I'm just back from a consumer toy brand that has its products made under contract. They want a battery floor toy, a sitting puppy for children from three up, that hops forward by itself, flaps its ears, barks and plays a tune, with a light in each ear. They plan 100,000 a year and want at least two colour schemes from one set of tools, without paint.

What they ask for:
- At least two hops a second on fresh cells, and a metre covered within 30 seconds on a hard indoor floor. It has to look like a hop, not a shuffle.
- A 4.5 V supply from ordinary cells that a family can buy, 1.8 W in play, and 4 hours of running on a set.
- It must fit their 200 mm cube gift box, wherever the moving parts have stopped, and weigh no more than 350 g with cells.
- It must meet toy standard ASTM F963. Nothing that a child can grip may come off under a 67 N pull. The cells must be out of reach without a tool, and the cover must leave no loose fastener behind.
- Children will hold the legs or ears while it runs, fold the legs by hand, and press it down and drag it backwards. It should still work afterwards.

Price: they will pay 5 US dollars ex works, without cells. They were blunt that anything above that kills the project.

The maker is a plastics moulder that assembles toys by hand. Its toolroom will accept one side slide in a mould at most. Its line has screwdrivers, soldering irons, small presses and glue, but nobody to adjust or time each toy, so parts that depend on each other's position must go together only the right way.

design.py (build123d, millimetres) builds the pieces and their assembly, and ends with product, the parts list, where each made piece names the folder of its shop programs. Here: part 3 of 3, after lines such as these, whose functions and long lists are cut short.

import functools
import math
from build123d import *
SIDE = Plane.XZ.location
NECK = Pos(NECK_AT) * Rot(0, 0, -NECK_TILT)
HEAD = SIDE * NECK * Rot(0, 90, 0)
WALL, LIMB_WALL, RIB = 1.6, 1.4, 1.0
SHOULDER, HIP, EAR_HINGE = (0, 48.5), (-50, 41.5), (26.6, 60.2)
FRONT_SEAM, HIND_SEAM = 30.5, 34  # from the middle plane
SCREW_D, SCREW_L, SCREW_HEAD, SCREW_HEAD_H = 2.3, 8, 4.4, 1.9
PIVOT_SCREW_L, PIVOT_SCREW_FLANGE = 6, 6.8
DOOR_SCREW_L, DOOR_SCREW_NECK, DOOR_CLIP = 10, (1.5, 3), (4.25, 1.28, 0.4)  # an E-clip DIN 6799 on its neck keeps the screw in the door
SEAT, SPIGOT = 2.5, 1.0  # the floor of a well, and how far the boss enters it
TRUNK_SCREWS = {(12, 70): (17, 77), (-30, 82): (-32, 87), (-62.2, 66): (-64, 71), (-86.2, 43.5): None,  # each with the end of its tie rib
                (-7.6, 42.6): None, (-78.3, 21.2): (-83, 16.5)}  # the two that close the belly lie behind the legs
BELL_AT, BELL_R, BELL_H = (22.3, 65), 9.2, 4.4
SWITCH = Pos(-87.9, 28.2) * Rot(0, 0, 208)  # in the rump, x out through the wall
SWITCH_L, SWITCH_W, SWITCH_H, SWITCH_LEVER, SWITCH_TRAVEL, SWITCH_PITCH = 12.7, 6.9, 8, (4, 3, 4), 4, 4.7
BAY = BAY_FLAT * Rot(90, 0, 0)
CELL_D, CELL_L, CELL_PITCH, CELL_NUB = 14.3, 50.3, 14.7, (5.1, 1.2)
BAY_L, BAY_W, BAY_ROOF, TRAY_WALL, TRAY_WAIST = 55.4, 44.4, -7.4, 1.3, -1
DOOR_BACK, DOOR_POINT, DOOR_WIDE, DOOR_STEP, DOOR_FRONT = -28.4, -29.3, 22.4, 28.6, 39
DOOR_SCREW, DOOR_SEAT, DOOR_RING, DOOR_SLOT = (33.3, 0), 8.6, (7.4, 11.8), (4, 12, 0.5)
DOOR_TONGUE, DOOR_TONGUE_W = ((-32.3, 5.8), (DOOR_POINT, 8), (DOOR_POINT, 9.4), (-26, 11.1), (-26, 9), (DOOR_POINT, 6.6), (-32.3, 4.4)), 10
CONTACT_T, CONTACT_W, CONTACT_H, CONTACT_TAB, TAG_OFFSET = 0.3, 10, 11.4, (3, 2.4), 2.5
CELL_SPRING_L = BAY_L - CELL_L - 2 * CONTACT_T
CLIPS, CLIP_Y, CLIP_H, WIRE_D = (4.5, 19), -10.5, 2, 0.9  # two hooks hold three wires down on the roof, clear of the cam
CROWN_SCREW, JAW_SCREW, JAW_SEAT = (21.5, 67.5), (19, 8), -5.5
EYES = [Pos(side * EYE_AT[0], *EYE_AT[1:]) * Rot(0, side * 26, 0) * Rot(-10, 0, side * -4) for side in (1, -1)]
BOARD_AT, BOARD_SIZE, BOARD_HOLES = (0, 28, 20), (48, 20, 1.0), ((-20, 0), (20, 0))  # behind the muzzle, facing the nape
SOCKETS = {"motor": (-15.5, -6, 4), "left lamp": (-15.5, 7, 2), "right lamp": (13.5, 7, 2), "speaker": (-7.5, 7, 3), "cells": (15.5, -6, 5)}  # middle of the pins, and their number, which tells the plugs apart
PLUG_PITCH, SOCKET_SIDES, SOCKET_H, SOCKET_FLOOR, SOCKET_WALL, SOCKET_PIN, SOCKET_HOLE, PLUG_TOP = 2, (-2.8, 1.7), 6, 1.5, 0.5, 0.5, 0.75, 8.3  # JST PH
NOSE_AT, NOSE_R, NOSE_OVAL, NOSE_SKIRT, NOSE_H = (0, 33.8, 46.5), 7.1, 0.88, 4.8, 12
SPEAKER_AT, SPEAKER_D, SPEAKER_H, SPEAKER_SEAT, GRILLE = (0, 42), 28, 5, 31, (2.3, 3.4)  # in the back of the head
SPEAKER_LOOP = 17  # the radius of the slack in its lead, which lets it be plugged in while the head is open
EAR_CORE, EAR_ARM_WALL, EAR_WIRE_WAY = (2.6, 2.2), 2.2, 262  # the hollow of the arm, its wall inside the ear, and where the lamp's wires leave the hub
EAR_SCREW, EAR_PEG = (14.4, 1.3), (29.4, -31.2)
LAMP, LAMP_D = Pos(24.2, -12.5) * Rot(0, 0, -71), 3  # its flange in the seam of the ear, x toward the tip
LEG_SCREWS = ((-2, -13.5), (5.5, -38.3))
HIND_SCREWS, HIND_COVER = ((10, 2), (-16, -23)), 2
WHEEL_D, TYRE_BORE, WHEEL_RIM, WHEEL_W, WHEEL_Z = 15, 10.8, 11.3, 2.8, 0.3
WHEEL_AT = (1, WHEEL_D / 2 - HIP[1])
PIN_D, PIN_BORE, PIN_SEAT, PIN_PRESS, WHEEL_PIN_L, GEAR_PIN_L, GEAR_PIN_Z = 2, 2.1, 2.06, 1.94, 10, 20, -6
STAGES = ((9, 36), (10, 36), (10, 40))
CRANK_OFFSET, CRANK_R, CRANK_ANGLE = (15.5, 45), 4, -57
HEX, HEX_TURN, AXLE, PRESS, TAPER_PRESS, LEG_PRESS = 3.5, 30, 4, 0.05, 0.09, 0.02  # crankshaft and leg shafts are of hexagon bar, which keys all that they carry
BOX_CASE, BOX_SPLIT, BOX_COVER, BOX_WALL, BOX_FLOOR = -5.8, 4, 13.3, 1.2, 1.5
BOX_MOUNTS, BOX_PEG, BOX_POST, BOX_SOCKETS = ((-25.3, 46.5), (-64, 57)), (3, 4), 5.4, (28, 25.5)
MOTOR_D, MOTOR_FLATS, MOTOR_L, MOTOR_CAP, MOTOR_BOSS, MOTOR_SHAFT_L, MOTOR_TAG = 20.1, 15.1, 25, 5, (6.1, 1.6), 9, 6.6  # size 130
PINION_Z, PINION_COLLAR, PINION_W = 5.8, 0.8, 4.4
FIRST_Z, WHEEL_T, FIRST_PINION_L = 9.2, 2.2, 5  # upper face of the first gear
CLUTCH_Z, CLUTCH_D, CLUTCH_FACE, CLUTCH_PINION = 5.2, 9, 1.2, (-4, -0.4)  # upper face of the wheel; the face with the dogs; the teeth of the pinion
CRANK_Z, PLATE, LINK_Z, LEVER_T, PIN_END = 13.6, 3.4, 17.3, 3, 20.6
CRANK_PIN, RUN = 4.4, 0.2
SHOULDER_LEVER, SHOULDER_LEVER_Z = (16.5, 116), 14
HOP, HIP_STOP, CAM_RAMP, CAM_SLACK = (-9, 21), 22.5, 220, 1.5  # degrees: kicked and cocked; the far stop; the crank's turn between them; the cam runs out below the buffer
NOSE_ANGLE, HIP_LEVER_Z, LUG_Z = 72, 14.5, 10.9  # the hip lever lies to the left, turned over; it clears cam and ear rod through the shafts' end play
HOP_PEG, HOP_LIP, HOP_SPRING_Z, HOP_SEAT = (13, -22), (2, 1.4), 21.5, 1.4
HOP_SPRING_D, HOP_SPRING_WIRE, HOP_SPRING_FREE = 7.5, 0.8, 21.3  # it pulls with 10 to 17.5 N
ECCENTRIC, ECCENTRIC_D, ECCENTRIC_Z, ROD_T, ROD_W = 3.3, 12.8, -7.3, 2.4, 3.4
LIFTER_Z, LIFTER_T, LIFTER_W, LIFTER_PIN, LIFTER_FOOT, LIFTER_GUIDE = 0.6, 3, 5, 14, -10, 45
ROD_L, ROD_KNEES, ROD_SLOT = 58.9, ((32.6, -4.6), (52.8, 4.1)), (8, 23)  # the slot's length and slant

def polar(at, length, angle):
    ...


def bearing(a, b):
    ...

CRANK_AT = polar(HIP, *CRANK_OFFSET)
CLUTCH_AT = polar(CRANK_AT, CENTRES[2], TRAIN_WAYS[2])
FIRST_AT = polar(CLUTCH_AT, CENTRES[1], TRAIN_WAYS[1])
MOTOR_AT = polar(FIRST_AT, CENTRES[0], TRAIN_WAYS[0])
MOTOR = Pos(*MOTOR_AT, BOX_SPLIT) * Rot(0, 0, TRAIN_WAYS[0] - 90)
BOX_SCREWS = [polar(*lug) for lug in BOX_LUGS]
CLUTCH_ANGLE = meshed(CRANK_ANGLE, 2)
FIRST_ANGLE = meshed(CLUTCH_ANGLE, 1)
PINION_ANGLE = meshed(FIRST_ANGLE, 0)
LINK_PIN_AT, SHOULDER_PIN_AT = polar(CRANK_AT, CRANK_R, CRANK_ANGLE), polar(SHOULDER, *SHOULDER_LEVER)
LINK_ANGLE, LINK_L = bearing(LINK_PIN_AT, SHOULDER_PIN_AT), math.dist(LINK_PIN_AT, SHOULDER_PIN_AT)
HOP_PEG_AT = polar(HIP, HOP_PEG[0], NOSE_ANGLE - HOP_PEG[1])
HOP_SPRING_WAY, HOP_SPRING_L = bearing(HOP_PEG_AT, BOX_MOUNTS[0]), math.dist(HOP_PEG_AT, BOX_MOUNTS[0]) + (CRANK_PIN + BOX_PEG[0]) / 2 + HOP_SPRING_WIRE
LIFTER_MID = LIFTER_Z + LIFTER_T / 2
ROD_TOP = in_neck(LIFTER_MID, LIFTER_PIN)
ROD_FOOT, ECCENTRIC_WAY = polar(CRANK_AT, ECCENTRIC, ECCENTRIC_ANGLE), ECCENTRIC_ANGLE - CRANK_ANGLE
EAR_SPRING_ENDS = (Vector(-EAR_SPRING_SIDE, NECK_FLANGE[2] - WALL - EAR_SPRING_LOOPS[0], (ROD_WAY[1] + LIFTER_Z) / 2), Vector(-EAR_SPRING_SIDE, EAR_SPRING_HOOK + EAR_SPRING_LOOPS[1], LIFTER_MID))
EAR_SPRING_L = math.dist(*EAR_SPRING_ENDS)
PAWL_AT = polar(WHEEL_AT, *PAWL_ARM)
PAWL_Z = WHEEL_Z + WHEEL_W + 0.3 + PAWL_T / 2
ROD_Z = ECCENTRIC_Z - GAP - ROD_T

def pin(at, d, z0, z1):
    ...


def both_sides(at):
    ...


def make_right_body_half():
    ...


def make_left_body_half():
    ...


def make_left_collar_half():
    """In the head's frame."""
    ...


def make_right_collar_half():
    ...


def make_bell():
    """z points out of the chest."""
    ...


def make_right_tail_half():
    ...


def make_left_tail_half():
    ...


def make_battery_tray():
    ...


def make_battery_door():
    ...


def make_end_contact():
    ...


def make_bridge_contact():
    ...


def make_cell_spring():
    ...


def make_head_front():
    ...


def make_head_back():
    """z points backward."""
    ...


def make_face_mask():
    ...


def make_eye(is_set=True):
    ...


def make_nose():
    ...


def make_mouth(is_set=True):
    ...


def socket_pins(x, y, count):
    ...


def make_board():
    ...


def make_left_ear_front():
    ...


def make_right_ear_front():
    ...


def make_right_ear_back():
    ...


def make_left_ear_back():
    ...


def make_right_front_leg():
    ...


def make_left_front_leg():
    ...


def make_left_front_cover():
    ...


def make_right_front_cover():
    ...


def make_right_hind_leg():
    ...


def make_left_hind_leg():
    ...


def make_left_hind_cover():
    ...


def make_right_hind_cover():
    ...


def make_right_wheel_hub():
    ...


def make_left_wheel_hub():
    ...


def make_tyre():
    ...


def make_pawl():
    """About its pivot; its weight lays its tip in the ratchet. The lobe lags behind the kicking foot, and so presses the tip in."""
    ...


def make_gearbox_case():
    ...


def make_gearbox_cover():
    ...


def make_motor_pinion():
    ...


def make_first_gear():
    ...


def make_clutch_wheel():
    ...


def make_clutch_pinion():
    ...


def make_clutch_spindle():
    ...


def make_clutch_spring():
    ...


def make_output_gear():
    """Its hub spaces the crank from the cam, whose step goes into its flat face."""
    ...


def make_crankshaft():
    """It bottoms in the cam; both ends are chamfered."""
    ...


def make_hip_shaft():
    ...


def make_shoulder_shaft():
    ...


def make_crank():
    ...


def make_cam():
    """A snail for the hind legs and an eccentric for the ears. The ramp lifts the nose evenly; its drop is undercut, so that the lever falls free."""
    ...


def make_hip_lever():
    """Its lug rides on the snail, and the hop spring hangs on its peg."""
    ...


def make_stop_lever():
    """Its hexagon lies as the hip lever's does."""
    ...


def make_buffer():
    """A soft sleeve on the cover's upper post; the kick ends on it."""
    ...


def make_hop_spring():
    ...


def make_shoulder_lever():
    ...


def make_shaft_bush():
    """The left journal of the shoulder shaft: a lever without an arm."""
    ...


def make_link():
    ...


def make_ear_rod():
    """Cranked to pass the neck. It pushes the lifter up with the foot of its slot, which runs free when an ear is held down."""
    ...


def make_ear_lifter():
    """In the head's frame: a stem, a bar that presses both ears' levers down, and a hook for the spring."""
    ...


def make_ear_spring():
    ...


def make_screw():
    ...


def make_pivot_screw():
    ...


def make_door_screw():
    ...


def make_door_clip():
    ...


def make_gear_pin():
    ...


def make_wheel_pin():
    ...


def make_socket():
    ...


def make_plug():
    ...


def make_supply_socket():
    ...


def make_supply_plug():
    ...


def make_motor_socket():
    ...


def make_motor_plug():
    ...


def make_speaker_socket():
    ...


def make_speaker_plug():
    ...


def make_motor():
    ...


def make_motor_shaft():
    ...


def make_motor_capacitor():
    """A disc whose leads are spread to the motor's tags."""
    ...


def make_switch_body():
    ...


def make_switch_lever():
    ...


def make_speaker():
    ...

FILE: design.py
def make_lamp():
    with BuildPart() as lamp:
        add(pin((0, 0), LAMP_D, 0, 5.2))
        fillet(lamp.edges().sort_by(Axis.Z)[-1], 1.4)
        add(pin((0, 0), LAMP_D + 0.8, 0, 1))
        with Locations(*both_sides((1.25, 0, -2))):
            Box(0.5, 0.5, 4)
    return lamp.part


def make_cell():
    with BuildPart() as cell:
        add(pin((0, 0), CELL_D, 0, CELL_L - CELL_NUB[1]))
        chamfer(cell.edges().filter_by(GeomType.CIRCLE), 0.4)
        add(pin((0, 0), CELL_NUB[0], 1, CELL_L))
    return cell.part


if __name__ == "__main__":
    FLIP = Rot(180, 0, 0)
    SIDES = (Location(), FLIP)  # right and left
    NAPE, BELLY = HEAD * Rot(0, 180, 0), SIDE * BAY
    LEFT_EAR, RIGHT_EAR = HEAD * Pos(EAR_HINGE), NAPE * Pos(EAR_HINGE)
    RIGHT_FORE, LEFT_FORE = SIDE * Pos(*SHOULDER, FRONT_SEAM), SIDE * Pos(*SHOULDER, -FRONT_SEAM)
    RIGHT_HIND, LEFT_HIND = SIDE * Pos(*HIP, HIND_SEAM), SIDE * Pos(*HIP, -HIND_SEAM)
    CRANK, CLUTCH, FIRST = (SIDE * Pos(at) * Rot(0, 0, angle) for at, angle in ((CRANK_AT, CRANK_ANGLE), (CLUTCH_AT, CLUTCH_ANGLE), (FIRST_AT, FIRST_ANGLE)))
    HIPS, SHOULDERS = SIDE * Pos(HIP) * Rot(0, 0, NOSE_ANGLE), SIDE * Pos(SHOULDER) * Rot(0, 0, SHOULDER_LEVER[1])
    LINK, ROD = SIDE * Pos(LINK_PIN_AT) * Rot(0, 0, LINK_ANGLE), SIDE * Pos(*ROD_FOOT, ROD_Z) * Rot(0, 0, bearing(ROD_FOOT, ROD_TOP))
    BAY_ENDS = [BELLY * Rot(0, 0, turn) * Plane((BAY_L / 2, 0, BAY_ROOF), x_dir=(0, -1, 0), z_dir=(-1, 0, 0)).location for turn in (0, 180)]
    CELL_SEATS = [BAY_ENDS[k == 0] * Pos(k * CELL_PITCH, -BAY_ROOF, CONTACT_T) for k in (-1, 0, 1)]
    BOARD, SLIDE = HEAD * Pos(BOARD_AT) * Rot(0, 180, 0), SIDE * SWITCH * Pos(-SWITCH_H, 0) * Rot(0, 90, 0)
    SPEAKER, LAMPS = NAPE * Pos(*SPEAKER_AT, SPEAKER_SEAT), [ear * LAMP * Rot(0, 90, 0) * Rot(0, 0, 90) for ear in (RIGHT_EAR, LEFT_EAR)]
    HEADERS = {name: BOARD * Pos(x, y, BOARD_SIZE[2]) for name, (x, y, _) in SOCKETS.items()}
    PAIRS = [HEADERS[name] for name, (*_, count) in SOCKETS.items() if count == 2]
    HOP_SPRING = SIDE * Pos(*HOP_PEG_AT, -HOP_SPRING_Z) * Rot(0, 0, HOP_SPRING_WAY) * Pos(-(CRANK_PIN + HOP_SPRING_WIRE) / 2, 0) * Rot(0, 90, 0) * Rot(0, 0, 90)
    EAR_SPRING = HEAD * Plane(EAR_SPRING_ENDS[0], x_dir=(1, 0, 0), z_dir=EAR_SPRING_ENDS[1] - EAR_SPRING_ENDS[0]).location * Rot(0, 0, 90)

    screw_8, pivot_screw, cell, cell_spring, eye, lamp = make_screw(), make_pivot_screw(), make_cell(), make_cell_spring(), make_eye(), make_lamp()
    end_contact, bridge_contact, wheel_pin, tyre, pawl = make_end_contact(), make_bridge_contact(), make_wheel_pin(), make_tyre(), make_pawl()
    header_2, plug_2 = make_socket(), make_plug()
    assembly = Compound(children=[
        SIDE * make_left_body_half(),  # Left body half-1
        SIDE * make_right_body_half(),  # Right body half-1
        *[SIDE * Pos(*at, SEAT) * screw_8 for at in TRUNK_SCREWS],  # Body screw
        SIDE * make_left_tail_half(),  # Left tail half-1
        SIDE * make_right_tail_half(),  # Right tail half-1
        SIDE * Pos(BELL_AT) * Rot(0, 90, 0) * make_bell(),  # Bell-1
        HEAD * make_left_collar_half(),  # Left collar half-1
        HEAD * make_right_collar_half(),  # Right collar half-1

        BELLY * make_battery_tray(),  # Battery tray-1
        BELLY * make_battery_door(),  # Battery door-1
        BELLY * Pos(*DOOR_SCREW, DOOR_SEAT) * make_door_screw(),  # Door screw-1
        BELLY * Pos(*DOOR_SCREW, DOOR_SEAT - WALL - DOOR_CLIP[2]) * make_door_clip(),  # Door clip-1
        *[end * Pos(CELL_PITCH, 0) * end_contact for end in BAY_ENDS],  # End contact
        *[end * Pos(-CELL_PITCH / 2, 0) * bridge_contact for end in BAY_ENDS],  # Bridge contact
        *[seat * cell_spring for seat in CELL_SEATS],  # Cell spring
        *[seat * Pos(0, 0, CELL_SPRING_L) * cell for seat in CELL_SEATS],  # Cell
        SLIDE * make_switch_body(),  # Switch body-1
        SLIDE * make_switch_lever(),  # Switch lever-1

        SIDE * make_gearbox_case(),  # Gearbox case-1
        SIDE * make_gearbox_cover(),  # Gearbox cover-1
        *[SIDE * Pos(*at, BOX_SPLIT + SEAT) * screw_8 for at in BOX_SCREWS],  # Gearbox screw
        FIRST * Pos(0, 0, GEAR_PIN_Z) * make_gear_pin(),  # Gear pin-1
        SIDE * MOTOR * make_motor(),  # Motor-1
        SIDE * MOTOR * make_motor_shaft(),  # Motor shaft-1
        SIDE * MOTOR * Pos(0, 0, -MOTOR_L - 2.7) * make_motor_capacitor(),  # Motor capacitor-1
        SIDE * Pos(*MOTOR_AT, PINION_Z) * Rot(0, 0, PINION_ANGLE) * make_motor_pinion(),  # Motor pinion-1
        FIRST * make_first_gear(),  # First gear-1
        CLUTCH * make_clutch_wheel(),  # Clutch wheel-1
        CLUTCH * make_clutch_pinion(),  # Clutch pinion-1
        CLUTCH * Pos(0, 0, CLUTCH_Z) * make_clutch_spring(),  # Clutch spring-1
        CLUTCH * make_clutch_spindle(),  # Clutch spindle-1
        CRANK * make_output_gear(),  # Output gear-1
        CRANK * Rot(0, 0, HEX_TURN) * make_crankshaft(),  # Crankshaft-1
        CRANK * make_cam(),  # Cam-1
        CRANK * make_crank(),  # Crank-1
        HIPS * make_hip_shaft(),  # Hip shaft-1
        HIPS * FLIP * make_hip_lever(),  # Hip lever-1
        HIPS * make_stop_lever(),  # Stop lever-1
        SIDE * Pos(*BOX_MOUNTS[1], BOX_COVER) * make_buffer(),  # Buffer-1
        HOP_SPRING * make_hop_spring(),  # Hop spring-1
        SHOULDERS * make_shoulder_shaft(),  # Shoulder shaft-1
        SHOULDERS * make_shoulder_lever(),  # Shoulder lever-1
        SHOULDERS * FLIP * make_shaft_bush(),  # Shaft bush-1
        LINK * Pos(LINK_L / 2, 0, LINK_Z + LEVER_T / 2) * make_link(),  # Link-1
        *[LINK * Pos(x, 0, PIN_END) * pivot_screw for x in (0, LINK_L)],  # Pivot screw
        ROD * make_ear_rod(),  # Ear rod-1
        HEAD * Pos(0, 0, LIFTER_MID) * make_ear_lifter(),  # Ear lifter-1
        EAR_SPRING * make_ear_spring(),  # Ear spring-1

        HEAD * make_head_front(),  # Head front-1
        NAPE * make_head_back(),  # Head back-1
        *[NAPE * Pos(*at, seat) * screw_8 for pair, seat in ((CROWN_SCREW, SEAT), (JAW_SCREW, JAW_SEAT)) for at in both_sides(pair)],  # Head screw
        HEAD * make_face_mask(),  # Face mask-1
        *[HEAD * place * eye for place in EYES],  # Eye
        HEAD * Pos(NOSE_AT) * make_nose(),  # Nose-1
        HEAD * Pos(NOSE_AT) * FLIP * Pos(0, 0, LIMB_WALL) * screw_8,  # Nose screw-1
        HEAD * make_mouth(),  # Mouth-1
        SPEAKER * make_speaker(),  # Speaker-1
        BOARD * make_board(),  # Board-1
        *[BOARD * Pos(*at, BOARD_SIZE[2]) * screw_8 for at in BOARD_HOLES],  # Board screw
        *[place * header_2 for place in PAIRS],  # Socket
        *[place * plug_2 for place in PAIRS],  # Plug
        HEADERS["cells"] * make_supply_socket(),  # Supply socket-1
        HEADERS["cells"] * make_supply_plug(),  # Supply plug-1
        HEADERS["motor"] * make_motor_socket(),  # Motor socket-1
        HEADERS["motor"] * make_motor_plug(),  # Motor plug-1
        HEADERS["speaker"] * make_speaker_socket(),  # Speaker socket-1
        HEADERS["speaker"] * make_speaker_plug(),  # Speaker plug-1
        RIGHT_EAR * make_right_ear_front(),  # Right ear front-1
        RIGHT_EAR * make_right_ear_back(),  # Right ear back-1
        LEFT_EAR * make_left_ear_front(),  # Left ear front-1
        LEFT_EAR * make_left_ear_back(),  # Left ear back-1
        *[ear * Pos(EAR_SCREW) * side * Pos(0, 0, SEAT) * screw_8 for ear, side in zip((RIGHT_EAR, LEFT_EAR), SIDES)],  # Ear screw
        *[place * lamp for place in LAMPS],  # Lamp

        RIGHT_FORE * make_right_front_leg(),  # Right front leg-1
        RIGHT_FORE * make_right_front_cover(),  # Right front leg cover-1
        LEFT_FORE * make_left_front_leg(),  # Left front leg-1
        LEFT_FORE * make_left_front_cover(),  # Left front leg cover-1
        *[leg * Pos(at) * side * FLIP * Pos(0, 0, SEAT) * screw_8 for leg, side in zip((RIGHT_FORE, LEFT_FORE), SIDES) for at in LEG_SCREWS],  # Front leg screw
        RIGHT_HIND * make_right_hind_leg(),  # Right hind leg-1
        RIGHT_HIND * make_right_hind_cover(),  # Right hind leg cover-1
        LEFT_HIND * make_left_hind_leg(),  # Left hind leg-1
        LEFT_HIND * make_left_hind_cover(),  # Left hind leg cover-1
        *[leg * Pos(at) * side * FLIP * screw_8 for leg, side in zip((RIGHT_HIND, LEFT_HIND), SIDES) for at in HIND_SCREWS],  # Hind leg screw
        RIGHT_HIND * Pos(*WHEEL_AT, WHEEL_Z) * make_right_wheel_hub(),  # Right wheel hub-1
        LEFT_HIND * Pos(*WHEEL_AT, -WHEEL_Z) * make_left_wheel_hub(),  # Left wheel hub-1
        *[leg * Pos(*WHEEL_AT, way * (WHEEL_Z + WHEEL_W / 2)) * tyre for leg, way in ((RIGHT_HIND, 1), (LEFT_HIND, -1))],  # Tyre
        *[leg * Pos(WHEEL_AT) * side * Pos(0, 0, -1) * wheel_pin for leg, side in zip((RIGHT_HIND, LEFT_HIND), SIDES)],  # Wheel pin
        *[leg * Pos(*PAWL_AT, way * PAWL_Z) * pawl for leg, way in ((RIGHT_HIND, 1), (LEFT_HIND, -1))],  # Pawl
    ])

    def spot(frame, *at):
        return [round(c, 3) for c in (frame * Pos(*at)).position]

    def way(frame, *along):
        return [round(c, 5) for c in (frame * Pos(*along)).position - frame.position]

    def copies(name, *numbers):
        return [f"{name}-{k}" for k in numbers or (1,)]

    def made(material, finish, *names):
        return {name: {"folder": name.lower().replace(" ", "_"), "material": material, "finish": finish} for name in names}

    def hinge(name, on, at, axis, **more):
        return {"name": name, "type": "hinge", "on": on, "moves": name, "at": at, "axis": axis, **more}

    def put(names, source, travel=25, **more):
        return {"put": names if isinstance(names, list) else [names], "from": source, "travel": travel, **more}

    def group(name, first, *steps):
        return {"group": name, "steps": [{"put": first if isinstance(first, list) else [first]}, *steps]}

    def wire(colour, *points, end=("frame", 0)):
        """Its last points move with the body that it ends on."""
        ways = [(Vector(b) - Vector(a)).normalized() for a, b in zip(points[:1] + points[:-1], points[1:] + points[-1:])]
        bodies = ["frame"] * (len(points) - end[1]) + [end[0]] * end[1]
        return {"d": WIRE_D, "finish": f"{colour} plastic", "through": [[body, at, [round(c, 3) for c in along]] for body, at, along in zip(bodies, points, ways)]}

    def plugged(name, k):
        """Out of a plug's contact."""
        return [spot(BOARD, *socket_pins(*SOCKETS[name])[k], BOARD_SIZE[2] + PLUG_TOP + z) for z in (0, 2.5)]

    def up_the_neck(k):
        """From the front of the tray, past the gearbox and through the neck."""
        z = -5.4 + 1.1 * k
        return [spot(SIDE, -15.5, 50, z - 1.5), spot(SIDE, -13.5, 64, z), *[spot(SIDE * NECK, -5.4, y, z) for y in (-9, 1, 9)]]

    def to_the_lamp(ear, lamp, side, k):
        """Through the hub of an ear and along its arm, in the front half."""
        z = side * (0.55 + WIRE_D * k)
        way = [polar((0, 0), 9, EAR_WIRE_WAY), polar((0, 0), 4, EAR_WIRE_WAY), (0.6, -0.5), (4, 1), (8.6, 2), *[polar(EAR_SCREW, 4.4, turn) for turn in (115, 50, -15)]]
        return [*[spot(ear, *at, z) for at in way], *[spot(lamp, 2.5 * k - 1.25, 0, height) for height in (-5.5, -3.8)]]

    def in_the_clips(k):
        return [spot(BELLY, x, CLIP_Y + k * WIRE_D, BAY_ROOF - TRAY_WALL - 0.6) for x in (-5, CLIPS[0], 12, CLIPS[1], 27)]

    def round_the_speaker(k):
        """A loop in the back of the head, behind the lifter."""
        return [spot(HEAD, *polar(SPEAKER_AT, SPEAKER_LOOP - k, 45 * n), -14 - n) for n in range(6)]

    RIGHT, LEFT = way(SIDE, 0, 0, 1), way(SIDE, 0, 0, -1)
    AHEAD, BEHIND, BELOW = way(HEAD, 0, 0, 1), way(HEAD, 0, 0, -1), way(BELLY, 0, 0, 1)
    PINK, WHITE, YELLOW, POM = "#e83a68 plastic", "#f4eef2 plastic", "#f6c568 plastic", "acetal (POM)"
    HIP_SWING, SHOULDER_SWING, LIFTER_STROKE, EAR_SWING = [HOP[0], HIP_STOP], [-11.6, 17.6], [-2.3, 5.5], [-10.5, 36]  # the ears flap from -10 to 30, and a hand can lift them further
    TAPPING, MOTOR_NAME, SWITCH_NAME = "TAPPING 2.3x8", "brushed DC motor 130, 3 to 6 V, 9800 rpm and 5 mNm stalled at 4.5 V", "slide switch SPDT, 12.7 x 6.9, 4 mm travel, lever 4"
    HANDS = (("Right", 1, LEFT, RIGHT), ("Left", 2, RIGHT, LEFT))  # name, copy, inward, outward
    SPRUNG = ("Bridge contact-1", "Bridge contact-2", "End contact-1")  # each has its spring soldered on before it goes into the tray
    PLUGS = [*zip(copies("Plug", 1, 2), copies("Socket", 1, 2)), *[(f"{name} plug-1", f"{name} socket-1") for name in ("Supply", "Motor", "Speaker")]]
    TAG = (CELL_PITCH + TAG_OFFSET, -TRAY_WALL - CONTACT_T, -CONTACT_TAB[1] / 2)

    product = {
        "name": "Hopping puppy toy",
        "yearly": 100000,
        "pieces": {
            **made("ABS", PINK, "Left body half", "Right body half", "Battery tray", "Battery door", "Head front", "Head back", "Right ear front", "Right ear back", "Left ear front", "Left ear back"),
            **made("ABS", WHITE, "Face mask", "Left tail half", "Right tail half", *[f"{hand} {leg} leg{cover}" for hand in ("Right", "Left") for leg in ("front", "hind") for cover in ("", " cover")]),
            **made("ABS", YELLOW, "Bell", "Left collar half", "Right collar half", "Nose"),
            **{name: {**piece, "set": True} for name, piece in {**made("ABS", WHITE, "Eye"), **made("ABS", YELLOW, "Mouth"), **made("brass C260", "nickel", "End contact", "Bridge contact")}.items()},
            **made("ABS", "#34363a plastic", "Gearbox case", "Gearbox cover"),
            **made(POM, "#efeadc plastic", "Motor pinion", "First gear", "Clutch wheel", "Clutch pinion", "Output gear", "Crank", "Link", "Ear rod", "Ear lifter", "Pawl"),
            **made(POM, "#26262a plastic", "Hip lever", "Stop lever", "Shoulder lever", "Shaft bush", "Right wheel hub", "Left wheel hub"),
            **made("PA6", "#efeadc plastic", "Cam"),  # nylon, because acetal runs on it
            **made("TPE", "#55502f plastic", "Tyre", "Buffer"),
            **made("free-cutting steel 11SMnPb30", "nickel", "Crankshaft", "Hip shaft", "Shoulder shaft"),
            **made("mild steel S235", "nickel", "Clutch spindle"),
            **made("spring steel", "nickel", "Cell spring", "Clutch spring", "Ear spring", "Hop spring"),
            **made("FR4", "green", "Board"),
            **{f"{place} screw": {"bought": TAPPING} for place in ("Body", "Board", "Gearbox", "Head", "Nose", "Ear", "Front leg", "Hind leg")},
            "Pivot screw": {"bought": "washer-head tapping screw 2.3 x 6", "material": "steel", "finish": "zinc steel", "grams": 0.4,
                            "threads": [{"male": True, "d": SCREW_D, "pitch": -1, "from": [0, 0, 0], "to": [0, 0, -PIVOT_SCREW_L]}]},
            "Door screw": {"bought": "captive tapping screw 2.3 x 10, necked", "material": "steel", "finish": "zinc steel", "grams": 0.4,
                           "threads": [{"male": True, "d": SCREW_D, "pitch": -1, "from": [0, 0, -DOOR_SCREW_NECK[1]], "to": [0, 0, -DOOR_SCREW_L]}]},
            "Door clip": {"bought": "DIN6799 1.5"},
            "Motor capacitor": {"bought": "ceramic disc capacitor 100 nF 50 V", "material": "ceramic", "finish": "#c8862c plastic", "grams": 0.1},
            "Gear pin": {"bought": "ISO2338 2x20"},
            "Wheel pin": {"bought": "ISO2338 2x10"},
            **{name: {"bought": f"{kind}, 2 A", "material": "PA6", "finish": "white plastic", "grams": 0.1} for name, kind in (
                ("Socket", "JST PH header B2B-PH-K"), ("Plug", "JST PH plug PHR-2 with crimp contacts"), ("Supply socket", "JST PH header B5B-PH-K"), ("Supply plug", "JST PH plug PHR-5 with crimp contacts"),
                ("Motor socket", "JST PH header B4B-PH-K"), ("Motor plug", "JST PH plug PHR-4 with crimp contacts"), ("Speaker socket", "JST PH header B3B-PH-K"), ("Speaker plug", "JST PH plug PHR-3 with crimp contacts"))},
            "Cell": {"bought": "CELL AA"},
            "Lamp": {"bought": "LED 3"},
            "Motor": {"bought": MOTOR_NAME, "material": "steel", "finish": "zinc steel", "grams": 16.6},
            "Motor shaft": {"bought": MOTOR_NAME, "material": "steel", "finish": "steel", "grams": 0.27},
            "Switch body": {"bought": SWITCH_NAME, "material": "zinc steel", "finish": "zinc steel", "grams": 1.54},
            "Switch lever": {"bought": SWITCH_NAME, "material": "pom", "finish": "black plastic", "grams": 0.3},
            "Speaker": {"bought": "toy loudspeaker 28 x 5, 32 ohm, 0.25 W", "material": "zinc steel", "finish": "zinc steel", "grams": 5.5},
        },
        "bodies": {
            "frame": ["Left body half-1"],
            "crank": ["Crankshaft-1", "Output gear-1", "Cam-1", "Crank-1", "Pivot screw-1"],
            "clutch": ["Clutch spindle-1", "Clutch wheel-1", "Clutch pinion-1", "Clutch spring-1"],  # when a leg is held, the wheel lifts and turns past the pinion
            "first gear": ["First gear-1"],
            "rotor": ["Motor shaft-1", "Motor pinion-1"],
            "hips": ["Hip shaft-1", "Hip lever-1", "Stop lever-1", *[f"{hand} hind leg{cover}-1" for hand, *_ in HANDS for cover in ("", " cover")], *copies("Hind leg screw", 1, 2, 3, 4), *copies("Wheel pin", 1, 2)],
            "shoulders": ["Shoulder shaft-1", "Shoulder lever-1", "Shaft bush-1", "Pivot screw-2", *[f"{hand} front leg{cover}-1" for hand, *_ in HANDS for cover in ("", " cover")], *copies("Front leg screw", 1, 2, 3, 4)],
            "link": ["Link-1"],
            "ear rod": ["Ear rod-1"],
            "lifter": ["Ear lifter-1"],
            "switch": ["Switch lever-1"],
            **{f"{hand.lower()} {name}": parts for hand, k, *_ in HANDS for name, parts in (
                ("ear", [f"{hand} ear front-1", f"{hand} ear back-1", f"Ear screw-{k}", f"Lamp-{k}"]), ("wheel", [f"{hand} wheel hub-1", f"Tyre-{k}"]), ("pawl", [f"Pawl-{k}"]))},
        },
        "joins": [
            *[[name, "Crankshaft-1", "press"] for name in ("Output gear-1", "Cam-1", "Crank-1")],
            *[[name, f"{axle} shaft-1", "press"] for axle, other, leg in (("Hip", "Stop lever", "hind"), ("Shoulder", "Shaft bush", "front")) for name in (f"{axle} lever-1", f"{other}-1", f"Right {leg} leg-1", f"Left {leg} leg-1")],
            ["Clutch pinion-1", "Clutch spindle-1", "press"], ["Buffer-1", "Gearbox cover-1", "press"],
            ["Motor capacitor-1", "Motor-1", "solder"],
            ["Motor pinion-1", "Motor shaft-1", "press"],
            *[[f"Tyre-{k}", f"{hand} wheel hub-1", "press"] for hand, k, *_ in HANDS],
            *[[name, "Battery tray-1", "stake"] for name in copies("End contact", 1, 2) + copies("Bridge contact", 1, 2)],  # their tabs are folded over the roof
            *[[f"Cell spring-{k}", contact, "solder"] for k, contact in enumerate(SPRUNG, 1)],
            *[[f"{hand} ear front-1", f"{hand} ear back-1", "glue"] for hand, *_ in HANDS],
            ["Right tail half-1", "Left tail half-1", "glue"], ["Right collar half-1", "Left collar half-1", "glue"],
            ["Head front-1", "Face mask-1", "glue"], *[[name, "Face mask-1", "stake"] for name in ("Mouth-1", *copies("Eye", 1, 2))],
            *[[f"Lamp-{k}", f"{hand} ear front-1", "glue"] for hand, k, *_ in HANDS],
            *[join for plug, header_ in PLUGS for join in ([header_, "Board-1", "solder"], [plug, header_, "press"])],
            ["Speaker-1", "Head back-1", "glue"],
        ],

        "joints": [
            hinge("crank", "frame", spot(CRANK, 0, 0, 0), RIGHT),
            hinge("clutch", "frame", spot(CLUTCH, 0, 0, 0), RIGHT),
            hinge("first gear", "frame", spot(FIRST, 0, 0, FIRST_Z), RIGHT),
            hinge("rotor", "frame", spot(SIDE * MOTOR, 0, 0, 0), RIGHT),
            hinge("hips", "frame", spot(HIPS, 0, 0, 0), RIGHT, range=HIP_SWING),
            hinge("shoulders", "frame", spot(SHOULDERS, 0, 0, 0), RIGHT, range=SHOULDER_SWING),
            hinge("link", "crank", spot(LINK, 0, 0, LINK_Z + LEVER_T / 2), RIGHT),
            hinge("ear rod", "crank", spot(ROD, 0, 0, ROD_T / 2), RIGHT),
            {"name": "lifter", "type": "slide", "on": "frame", "moves": "lifter", "at": spot(HEAD, 0, LIFTER_PIN, LIFTER_MID), "axis": way(HEAD, 0, -1, 0), "range": LIFTER_STROKE},
            *[hinge(f"{hand} ear", "frame", spot(ear, 0, 0, 0), way(ear, 0, 0, 1), range=EAR_SWING) for hand, ear in (("right", RIGHT_EAR), ("left", LEFT_EAR))],
            *[hinge(f"{hand} wheel", "hips", spot(leg, *WHEEL_AT, z * WHEEL_W / 2), LEFT) for hand, leg, z in (("right", RIGHT_HIND, 1), ("left", LEFT_HIND, -1))],
            *[hinge(f"{hand} pawl", "hips", spot(leg, *PAWL_AT, z * PAWL_Z), RIGHT, range=[-1, 12]) for hand, leg, z in (("right", RIGHT_HIND, 1), ("left", LEFT_HIND, -1))],
            {"name": "switch", "type": "slide", "on": "frame", "moves": "switch", "at": spot(SLIDE, 0, 0, SWITCH_H), "axis": way(SLIDE, 1, 0, 0), "range": [0, SWITCH_TRAVEL]},
        ],
        "couples": [{"follows": follows, "drive": drive, "ratio": -many / few, "between": pair} for (few, many), follows, drive, pair in zip(
            STAGES[::-1], ("clutch", "first gear", "rotor"), ("crank", "clutch", "first gear"),
            (["Clutch pinion-1", "Output gear-1"], ["First gear-1", "Clutch wheel-1"], ["Motor pinion-1", "First gear-1"]))],
        "loops": [
            {"between": ["link", "shoulders"], "at": spot(LINK, LINK_L, 0, LINK_Z + LEVER_T / 2), "axis": RIGHT},
            {"between": ["ear rod", "lifter"], "at": spot(ROD, ROD_L, 0, ROD_T / 2), "axis": RIGHT},  # the spring holds the pin in the foot of the rod's slot
        ],
        "stops": [{"joint": "hips", "at": HOP[0], "between": ["Stop lever-1", "Buffer-1"]}, {"joint": "hips", "at": HIP_STOP, "between": ["Stop lever-1", "Gearbox cover-1"]}],
        "followers": [{"joint": "hips", "between": ["Hip lever-1", "Cam-1"], "toward": -1},
                      *[{"joint": f"{hand.lower()} pawl", "between": [f"Pawl-{k}", f"{hand} wheel hub-1"], "toward": -1} for hand, k, *_ in HANDS],
                      *[{"joint": f"{hand.lower()} ear", "between": [f"{hand} ear back-1", "Ear lifter-1"], "toward": -1} for hand, *_ in HANDS]],
        "springs": [{"copy": "Hop spring-1", "from": ["hips", spot(HOP_SPRING, 0, 0, 0)], "to": ["frame", spot(HOP_SPRING, 0, 0, HOP_SPRING_L)]},
                    {"copy": "Ear spring-1", "from": ["frame", spot(EAR_SPRING, 0, 0, 0)], "to": ["lifter", spot(EAR_SPRING, 0, 0, EAR_SPRING_L)]}],
        # On three fresh cells the motor gives 0.8 mN m at 8,000 rpm and 3.6 mN m stalled. Three stages pass 75 % of it at 57.6 to 1: 0.155 N m stalled, and the clutch slips at about 0.1.
        # Cocking the legs takes 0.03 N m along the ramp, and the flywheel of the rotor evens it out.
        "drives": [{"joint": "crank", "by": ["Motor-1", "Motor shaft-1"], "rated": 0.035, "peak": 0.1, "speed": 830}],
        "rolls": {"along": [1, 0, 0], "wheels": [["right wheel", "Tyre-1"], ["left wheel", "Tyre-2"]]},  # forward only; the front paws slide or lift
        # One rail: three AA cells, 4.5 V, 0.4 A running and 1.2 A with the motor stalled, through the slide switch, a 0.75 A resettable fuse and the polarity guard Q3.
        # Motor: MOSFET Q1 with a flyback diode; red to the tag that turns the shaft clockwise, seen from its end. Its pair and the switch's lead lie in the clips on the tray.
        # The chip U1 reads the motor's current on the shunt R6, and stops it after 0.5 s above 0.6 A, or after five minutes of play, until the switch is worked again.
        # Speaker: transistor Q2. Lamps, one in each ear: two outputs of U1. Cells and motor reach the board through the neck. All wire is 28 AWG, and every pair ends in a keyed plug.
        "cables": [
            wire("red", spot(BAY_ENDS[1], *TAG), spot(SIDE, -76.5, 32, 15), spot(SIDE, -78, 33, 7), spot(SLIDE, 0, 0, -3)),
            wire("red", spot(SLIDE, SWITCH_PITCH, 0, -3), spot(SIDE, -77.5, 32, -9), spot(SIDE, -76, 31.7, -19), spot(SIDE, -72, 32.5, -24.5), spot(SIDE, -64, 35, -24), spot(SIDE, -59.5, 35.5, -17),
                 *in_the_clips(-1), *up_the_neck(3), spot(HEAD, -4, 15, -6), spot(HEAD, -11, 20, -3), *plugged("cells", 0)[::-1]),
            wire("black", spot(BAY_ENDS[0], *TAG), spot(BELLY, 29.5, -14, -12), *up_the_neck(2), spot(HEAD, -4, 13.5, -6.5), spot(HEAD, -14.5, 19, -3), *plugged("cells", 2)[::-1]),
            *[wire(colour, spot(SIDE * MOTOR, tag, 0, -MOTOR_L - 2.5), spot(SIDE, -62, 41 + k, -24.6), spot(SIDE, -58, 38.5 + k, -21), spot(SIDE, -56.5, 37 + k, -13), *in_the_clips(k),
                   *up_the_neck(k), spot(HEAD, 5.4 - k, 22 + k, -6), spot(HEAD, 9, 29 + k, -3), spot(HEAD, 14.5 - 2 * k, 27, 5), *plugged("motor", k + 2)[::-1])
              for k, (colour, tag) in enumerate((("red", -MOTOR_TAG), ("black", MOTOR_TAG)))],
            *[wire("white", *plugged("speaker", k + 1), spot(HEAD, 7.5 - 2 * k, 36, -4), *round_the_speaker(k), spot(HEAD, x - 3, 29.5 + k, -21), spot(SPEAKER, -x, -8.9, -3.9)) for k, x in enumerate((1.35, -1.35))],
            *[wire(colour, *plugged(f"{hand} lamp", k), spot(HEAD, side * (19 + k), 41, 3), *to_the_lamp(ear, place, side, k), end=(f"{hand} ear", 9))
              for hand, ear, place, side in zip(("right", "left"), (RIGHT_EAR, LEFT_EAR), LAMPS, (-1, 1)) for k, colour in enumerate(("blue", "yellow"))],
        ],
        "order": [
            group("motor", ["Motor-1", "Motor shaft-1"], put("Motor pinion-1", RIGHT, 10), put("Motor capacitor-1", LEFT, 10)),
            group("cam", "Cam-1", put("Crankshaft-1", RIGHT, 10), put("Ear rod-1", RIGHT, 30)),
            group("clutch", "Clutch spindle-1", *[put(name, LEFT) for name in ("Clutch spring-1", "Clutch wheel-1", "Clutch pinion-1")]),
            group("drive", "Gearbox case-1", put("Gear pin-1", RIGHT), put("@motor", RIGHT, 40), put("@cam", LEFT, 45), put("Output gear-1", RIGHT, 30),
                  *[put(name, RIGHT) for name in ("@clutch", "First gear-1", "Gearbox cover-1")], put(copies("Gearbox screw", 1, 2, 3, 4), RIGHT), put("Crank-1", RIGHT), put("Buffer-1", RIGHT, 15),
                  put("Hip lever-1", LEFT, 35), put("Stop lever-1", RIGHT), put("Hip shaft-1", RIGHT, 80),
                  put("Shoulder lever-1", RIGHT), put("Shaft bush-1", LEFT, 30), put("Shoulder shaft-1", RIGHT, 65), put("Link-1", RIGHT, 10), put(copies("Pivot screw", 1, 2), RIGHT),
                  put("Hop spring-1", LEFT, 15)),
            *[group(contact, contact, put(f"Cell spring-{k}", way(seat, 0, 0, 1), 10)) for k, (contact, seat) in enumerate(zip(SPRUNG, CELL_SEATS), 1)],
            group("tray", "Battery tray-1", *[put(f"@{contact}", BELOW) for contact in SPRUNG], put("End contact-2", BELOW)),
            group("board", "Board-1", put([header_ for _, header_ in PLUGS], BEHIND, 10)),
            group("door", "Battery door-1", put("Door screw-1", BELOW), put("Door clip-1", way(BELLY, 1, 0, 0), 10)),
            group("tail", "Left tail half-1", put("Right tail half-1", RIGHT, 10)),
            group("mask", "Face mask-1", *[put(f"Eye-{k}", way(HEAD * place, 0, 0, 1)) for k, place in enumerate(EYES, 1)], put("Mouth-1", AHEAD), put("Nose-1", AHEAD),
                  put("Nose screw-1", BEHIND, 55)),
            group("face", "Head front-1", put("@mask", AHEAD, 50), put("@board", BEHIND, 30), put(copies("Board screw", 1, 2), BEHIND, 35)),
            group("back of the head", "Head back-1", put("Speaker-1", AHEAD, 45)),
            *[step for hand, k, inward, outward in HANDS for step in (
                group(f"{hand} ear", f"{hand} ear front-1", put(f"Lamp-{k}", BEHIND, 10), put(f"{hand} ear back-1", BEHIND), put(f"Ear screw-{k}", BEHIND)),
                group(f"{hand} front leg", f"{hand} front leg-1", put(f"{hand} front leg cover-1", inward), put(copies("Front leg screw", 2 * k - 1, 2 * k), inward)),
                group(f"{hand} wheel", f"{hand} wheel hub-1", put(f"Tyre-{k}", inward, 6)),
                group(f"{hand} hind leg", f"{hand} hind leg-1", put(f"Wheel pin-{k}", inward, 15), put(f"Pawl-{k}", inward, 10), put(f"@{hand} wheel", inward, 10),
                      put(f"{hand} hind leg cover-1", inward, 10), put(copies("Hind leg screw", 2 * k - 1, 2 * k), inward)))],
            {"put": ["Left body half-1"]},
            put("@tray", RIGHT, 40), put(["Switch body-1", "Switch lever-1"], RIGHT, 35), put("@tail", RIGHT), put("Bell-1", RIGHT), put("@drive", RIGHT, 80), put("Ear lifter-1", RIGHT, 70),
            put("Right body half-1", RIGHT, 50), put(copies("Body screw", 1, 2, 3, 4, 5, 6), RIGHT, 45),
            put("Left collar half-1", LEFT, 35), put("Right collar half-1", RIGHT, 35),
            put("Ear spring-1", RIGHT, 15), put("@face", AHEAD, 45), put("@Right ear", BEHIND, 40), put("@Left ear", BEHIND, 40), put([plug for plug, _ in PLUGS], BEHIND, 35),
            put("@back of the head", BEHIND, 45), put(copies("Head screw", 1, 2, 3, 4), BEHIND, 50),
            *[put(f"@{hand} {leg} leg", outward) for hand, _, _, outward in HANDS for leg in ("front", "hind")],
            put(copies("Cell", 1, 2, 3), BELOW, 30),
            {"put": ["@door"], "turn": {"at": spot(BELLY, DOOR_POINT, 0, DOOR_TONGUE[2][1]), "axis": way(BELLY, 0, -1, 0), "angle": 14}, "path": [way(BELLY, 4.5, 0, 2.2), way(BELLY, 0, 0, 25)]},  # its screw draws it shut
        ],
        "show": [{"move": {"switch": SWITCH_TRAVEL}, "seconds": 0.5}, {"light": True, "seconds": 0.5}, {"move": {"crank": 3600, "roll": 300}, "seconds": 4.4, "steady": True}],
        "spec": {"size": [None, None, 165], "grams": 295, "volts": 4.5, "watts": 1.8, "run_hours": 4, "use": "toy"},
    }
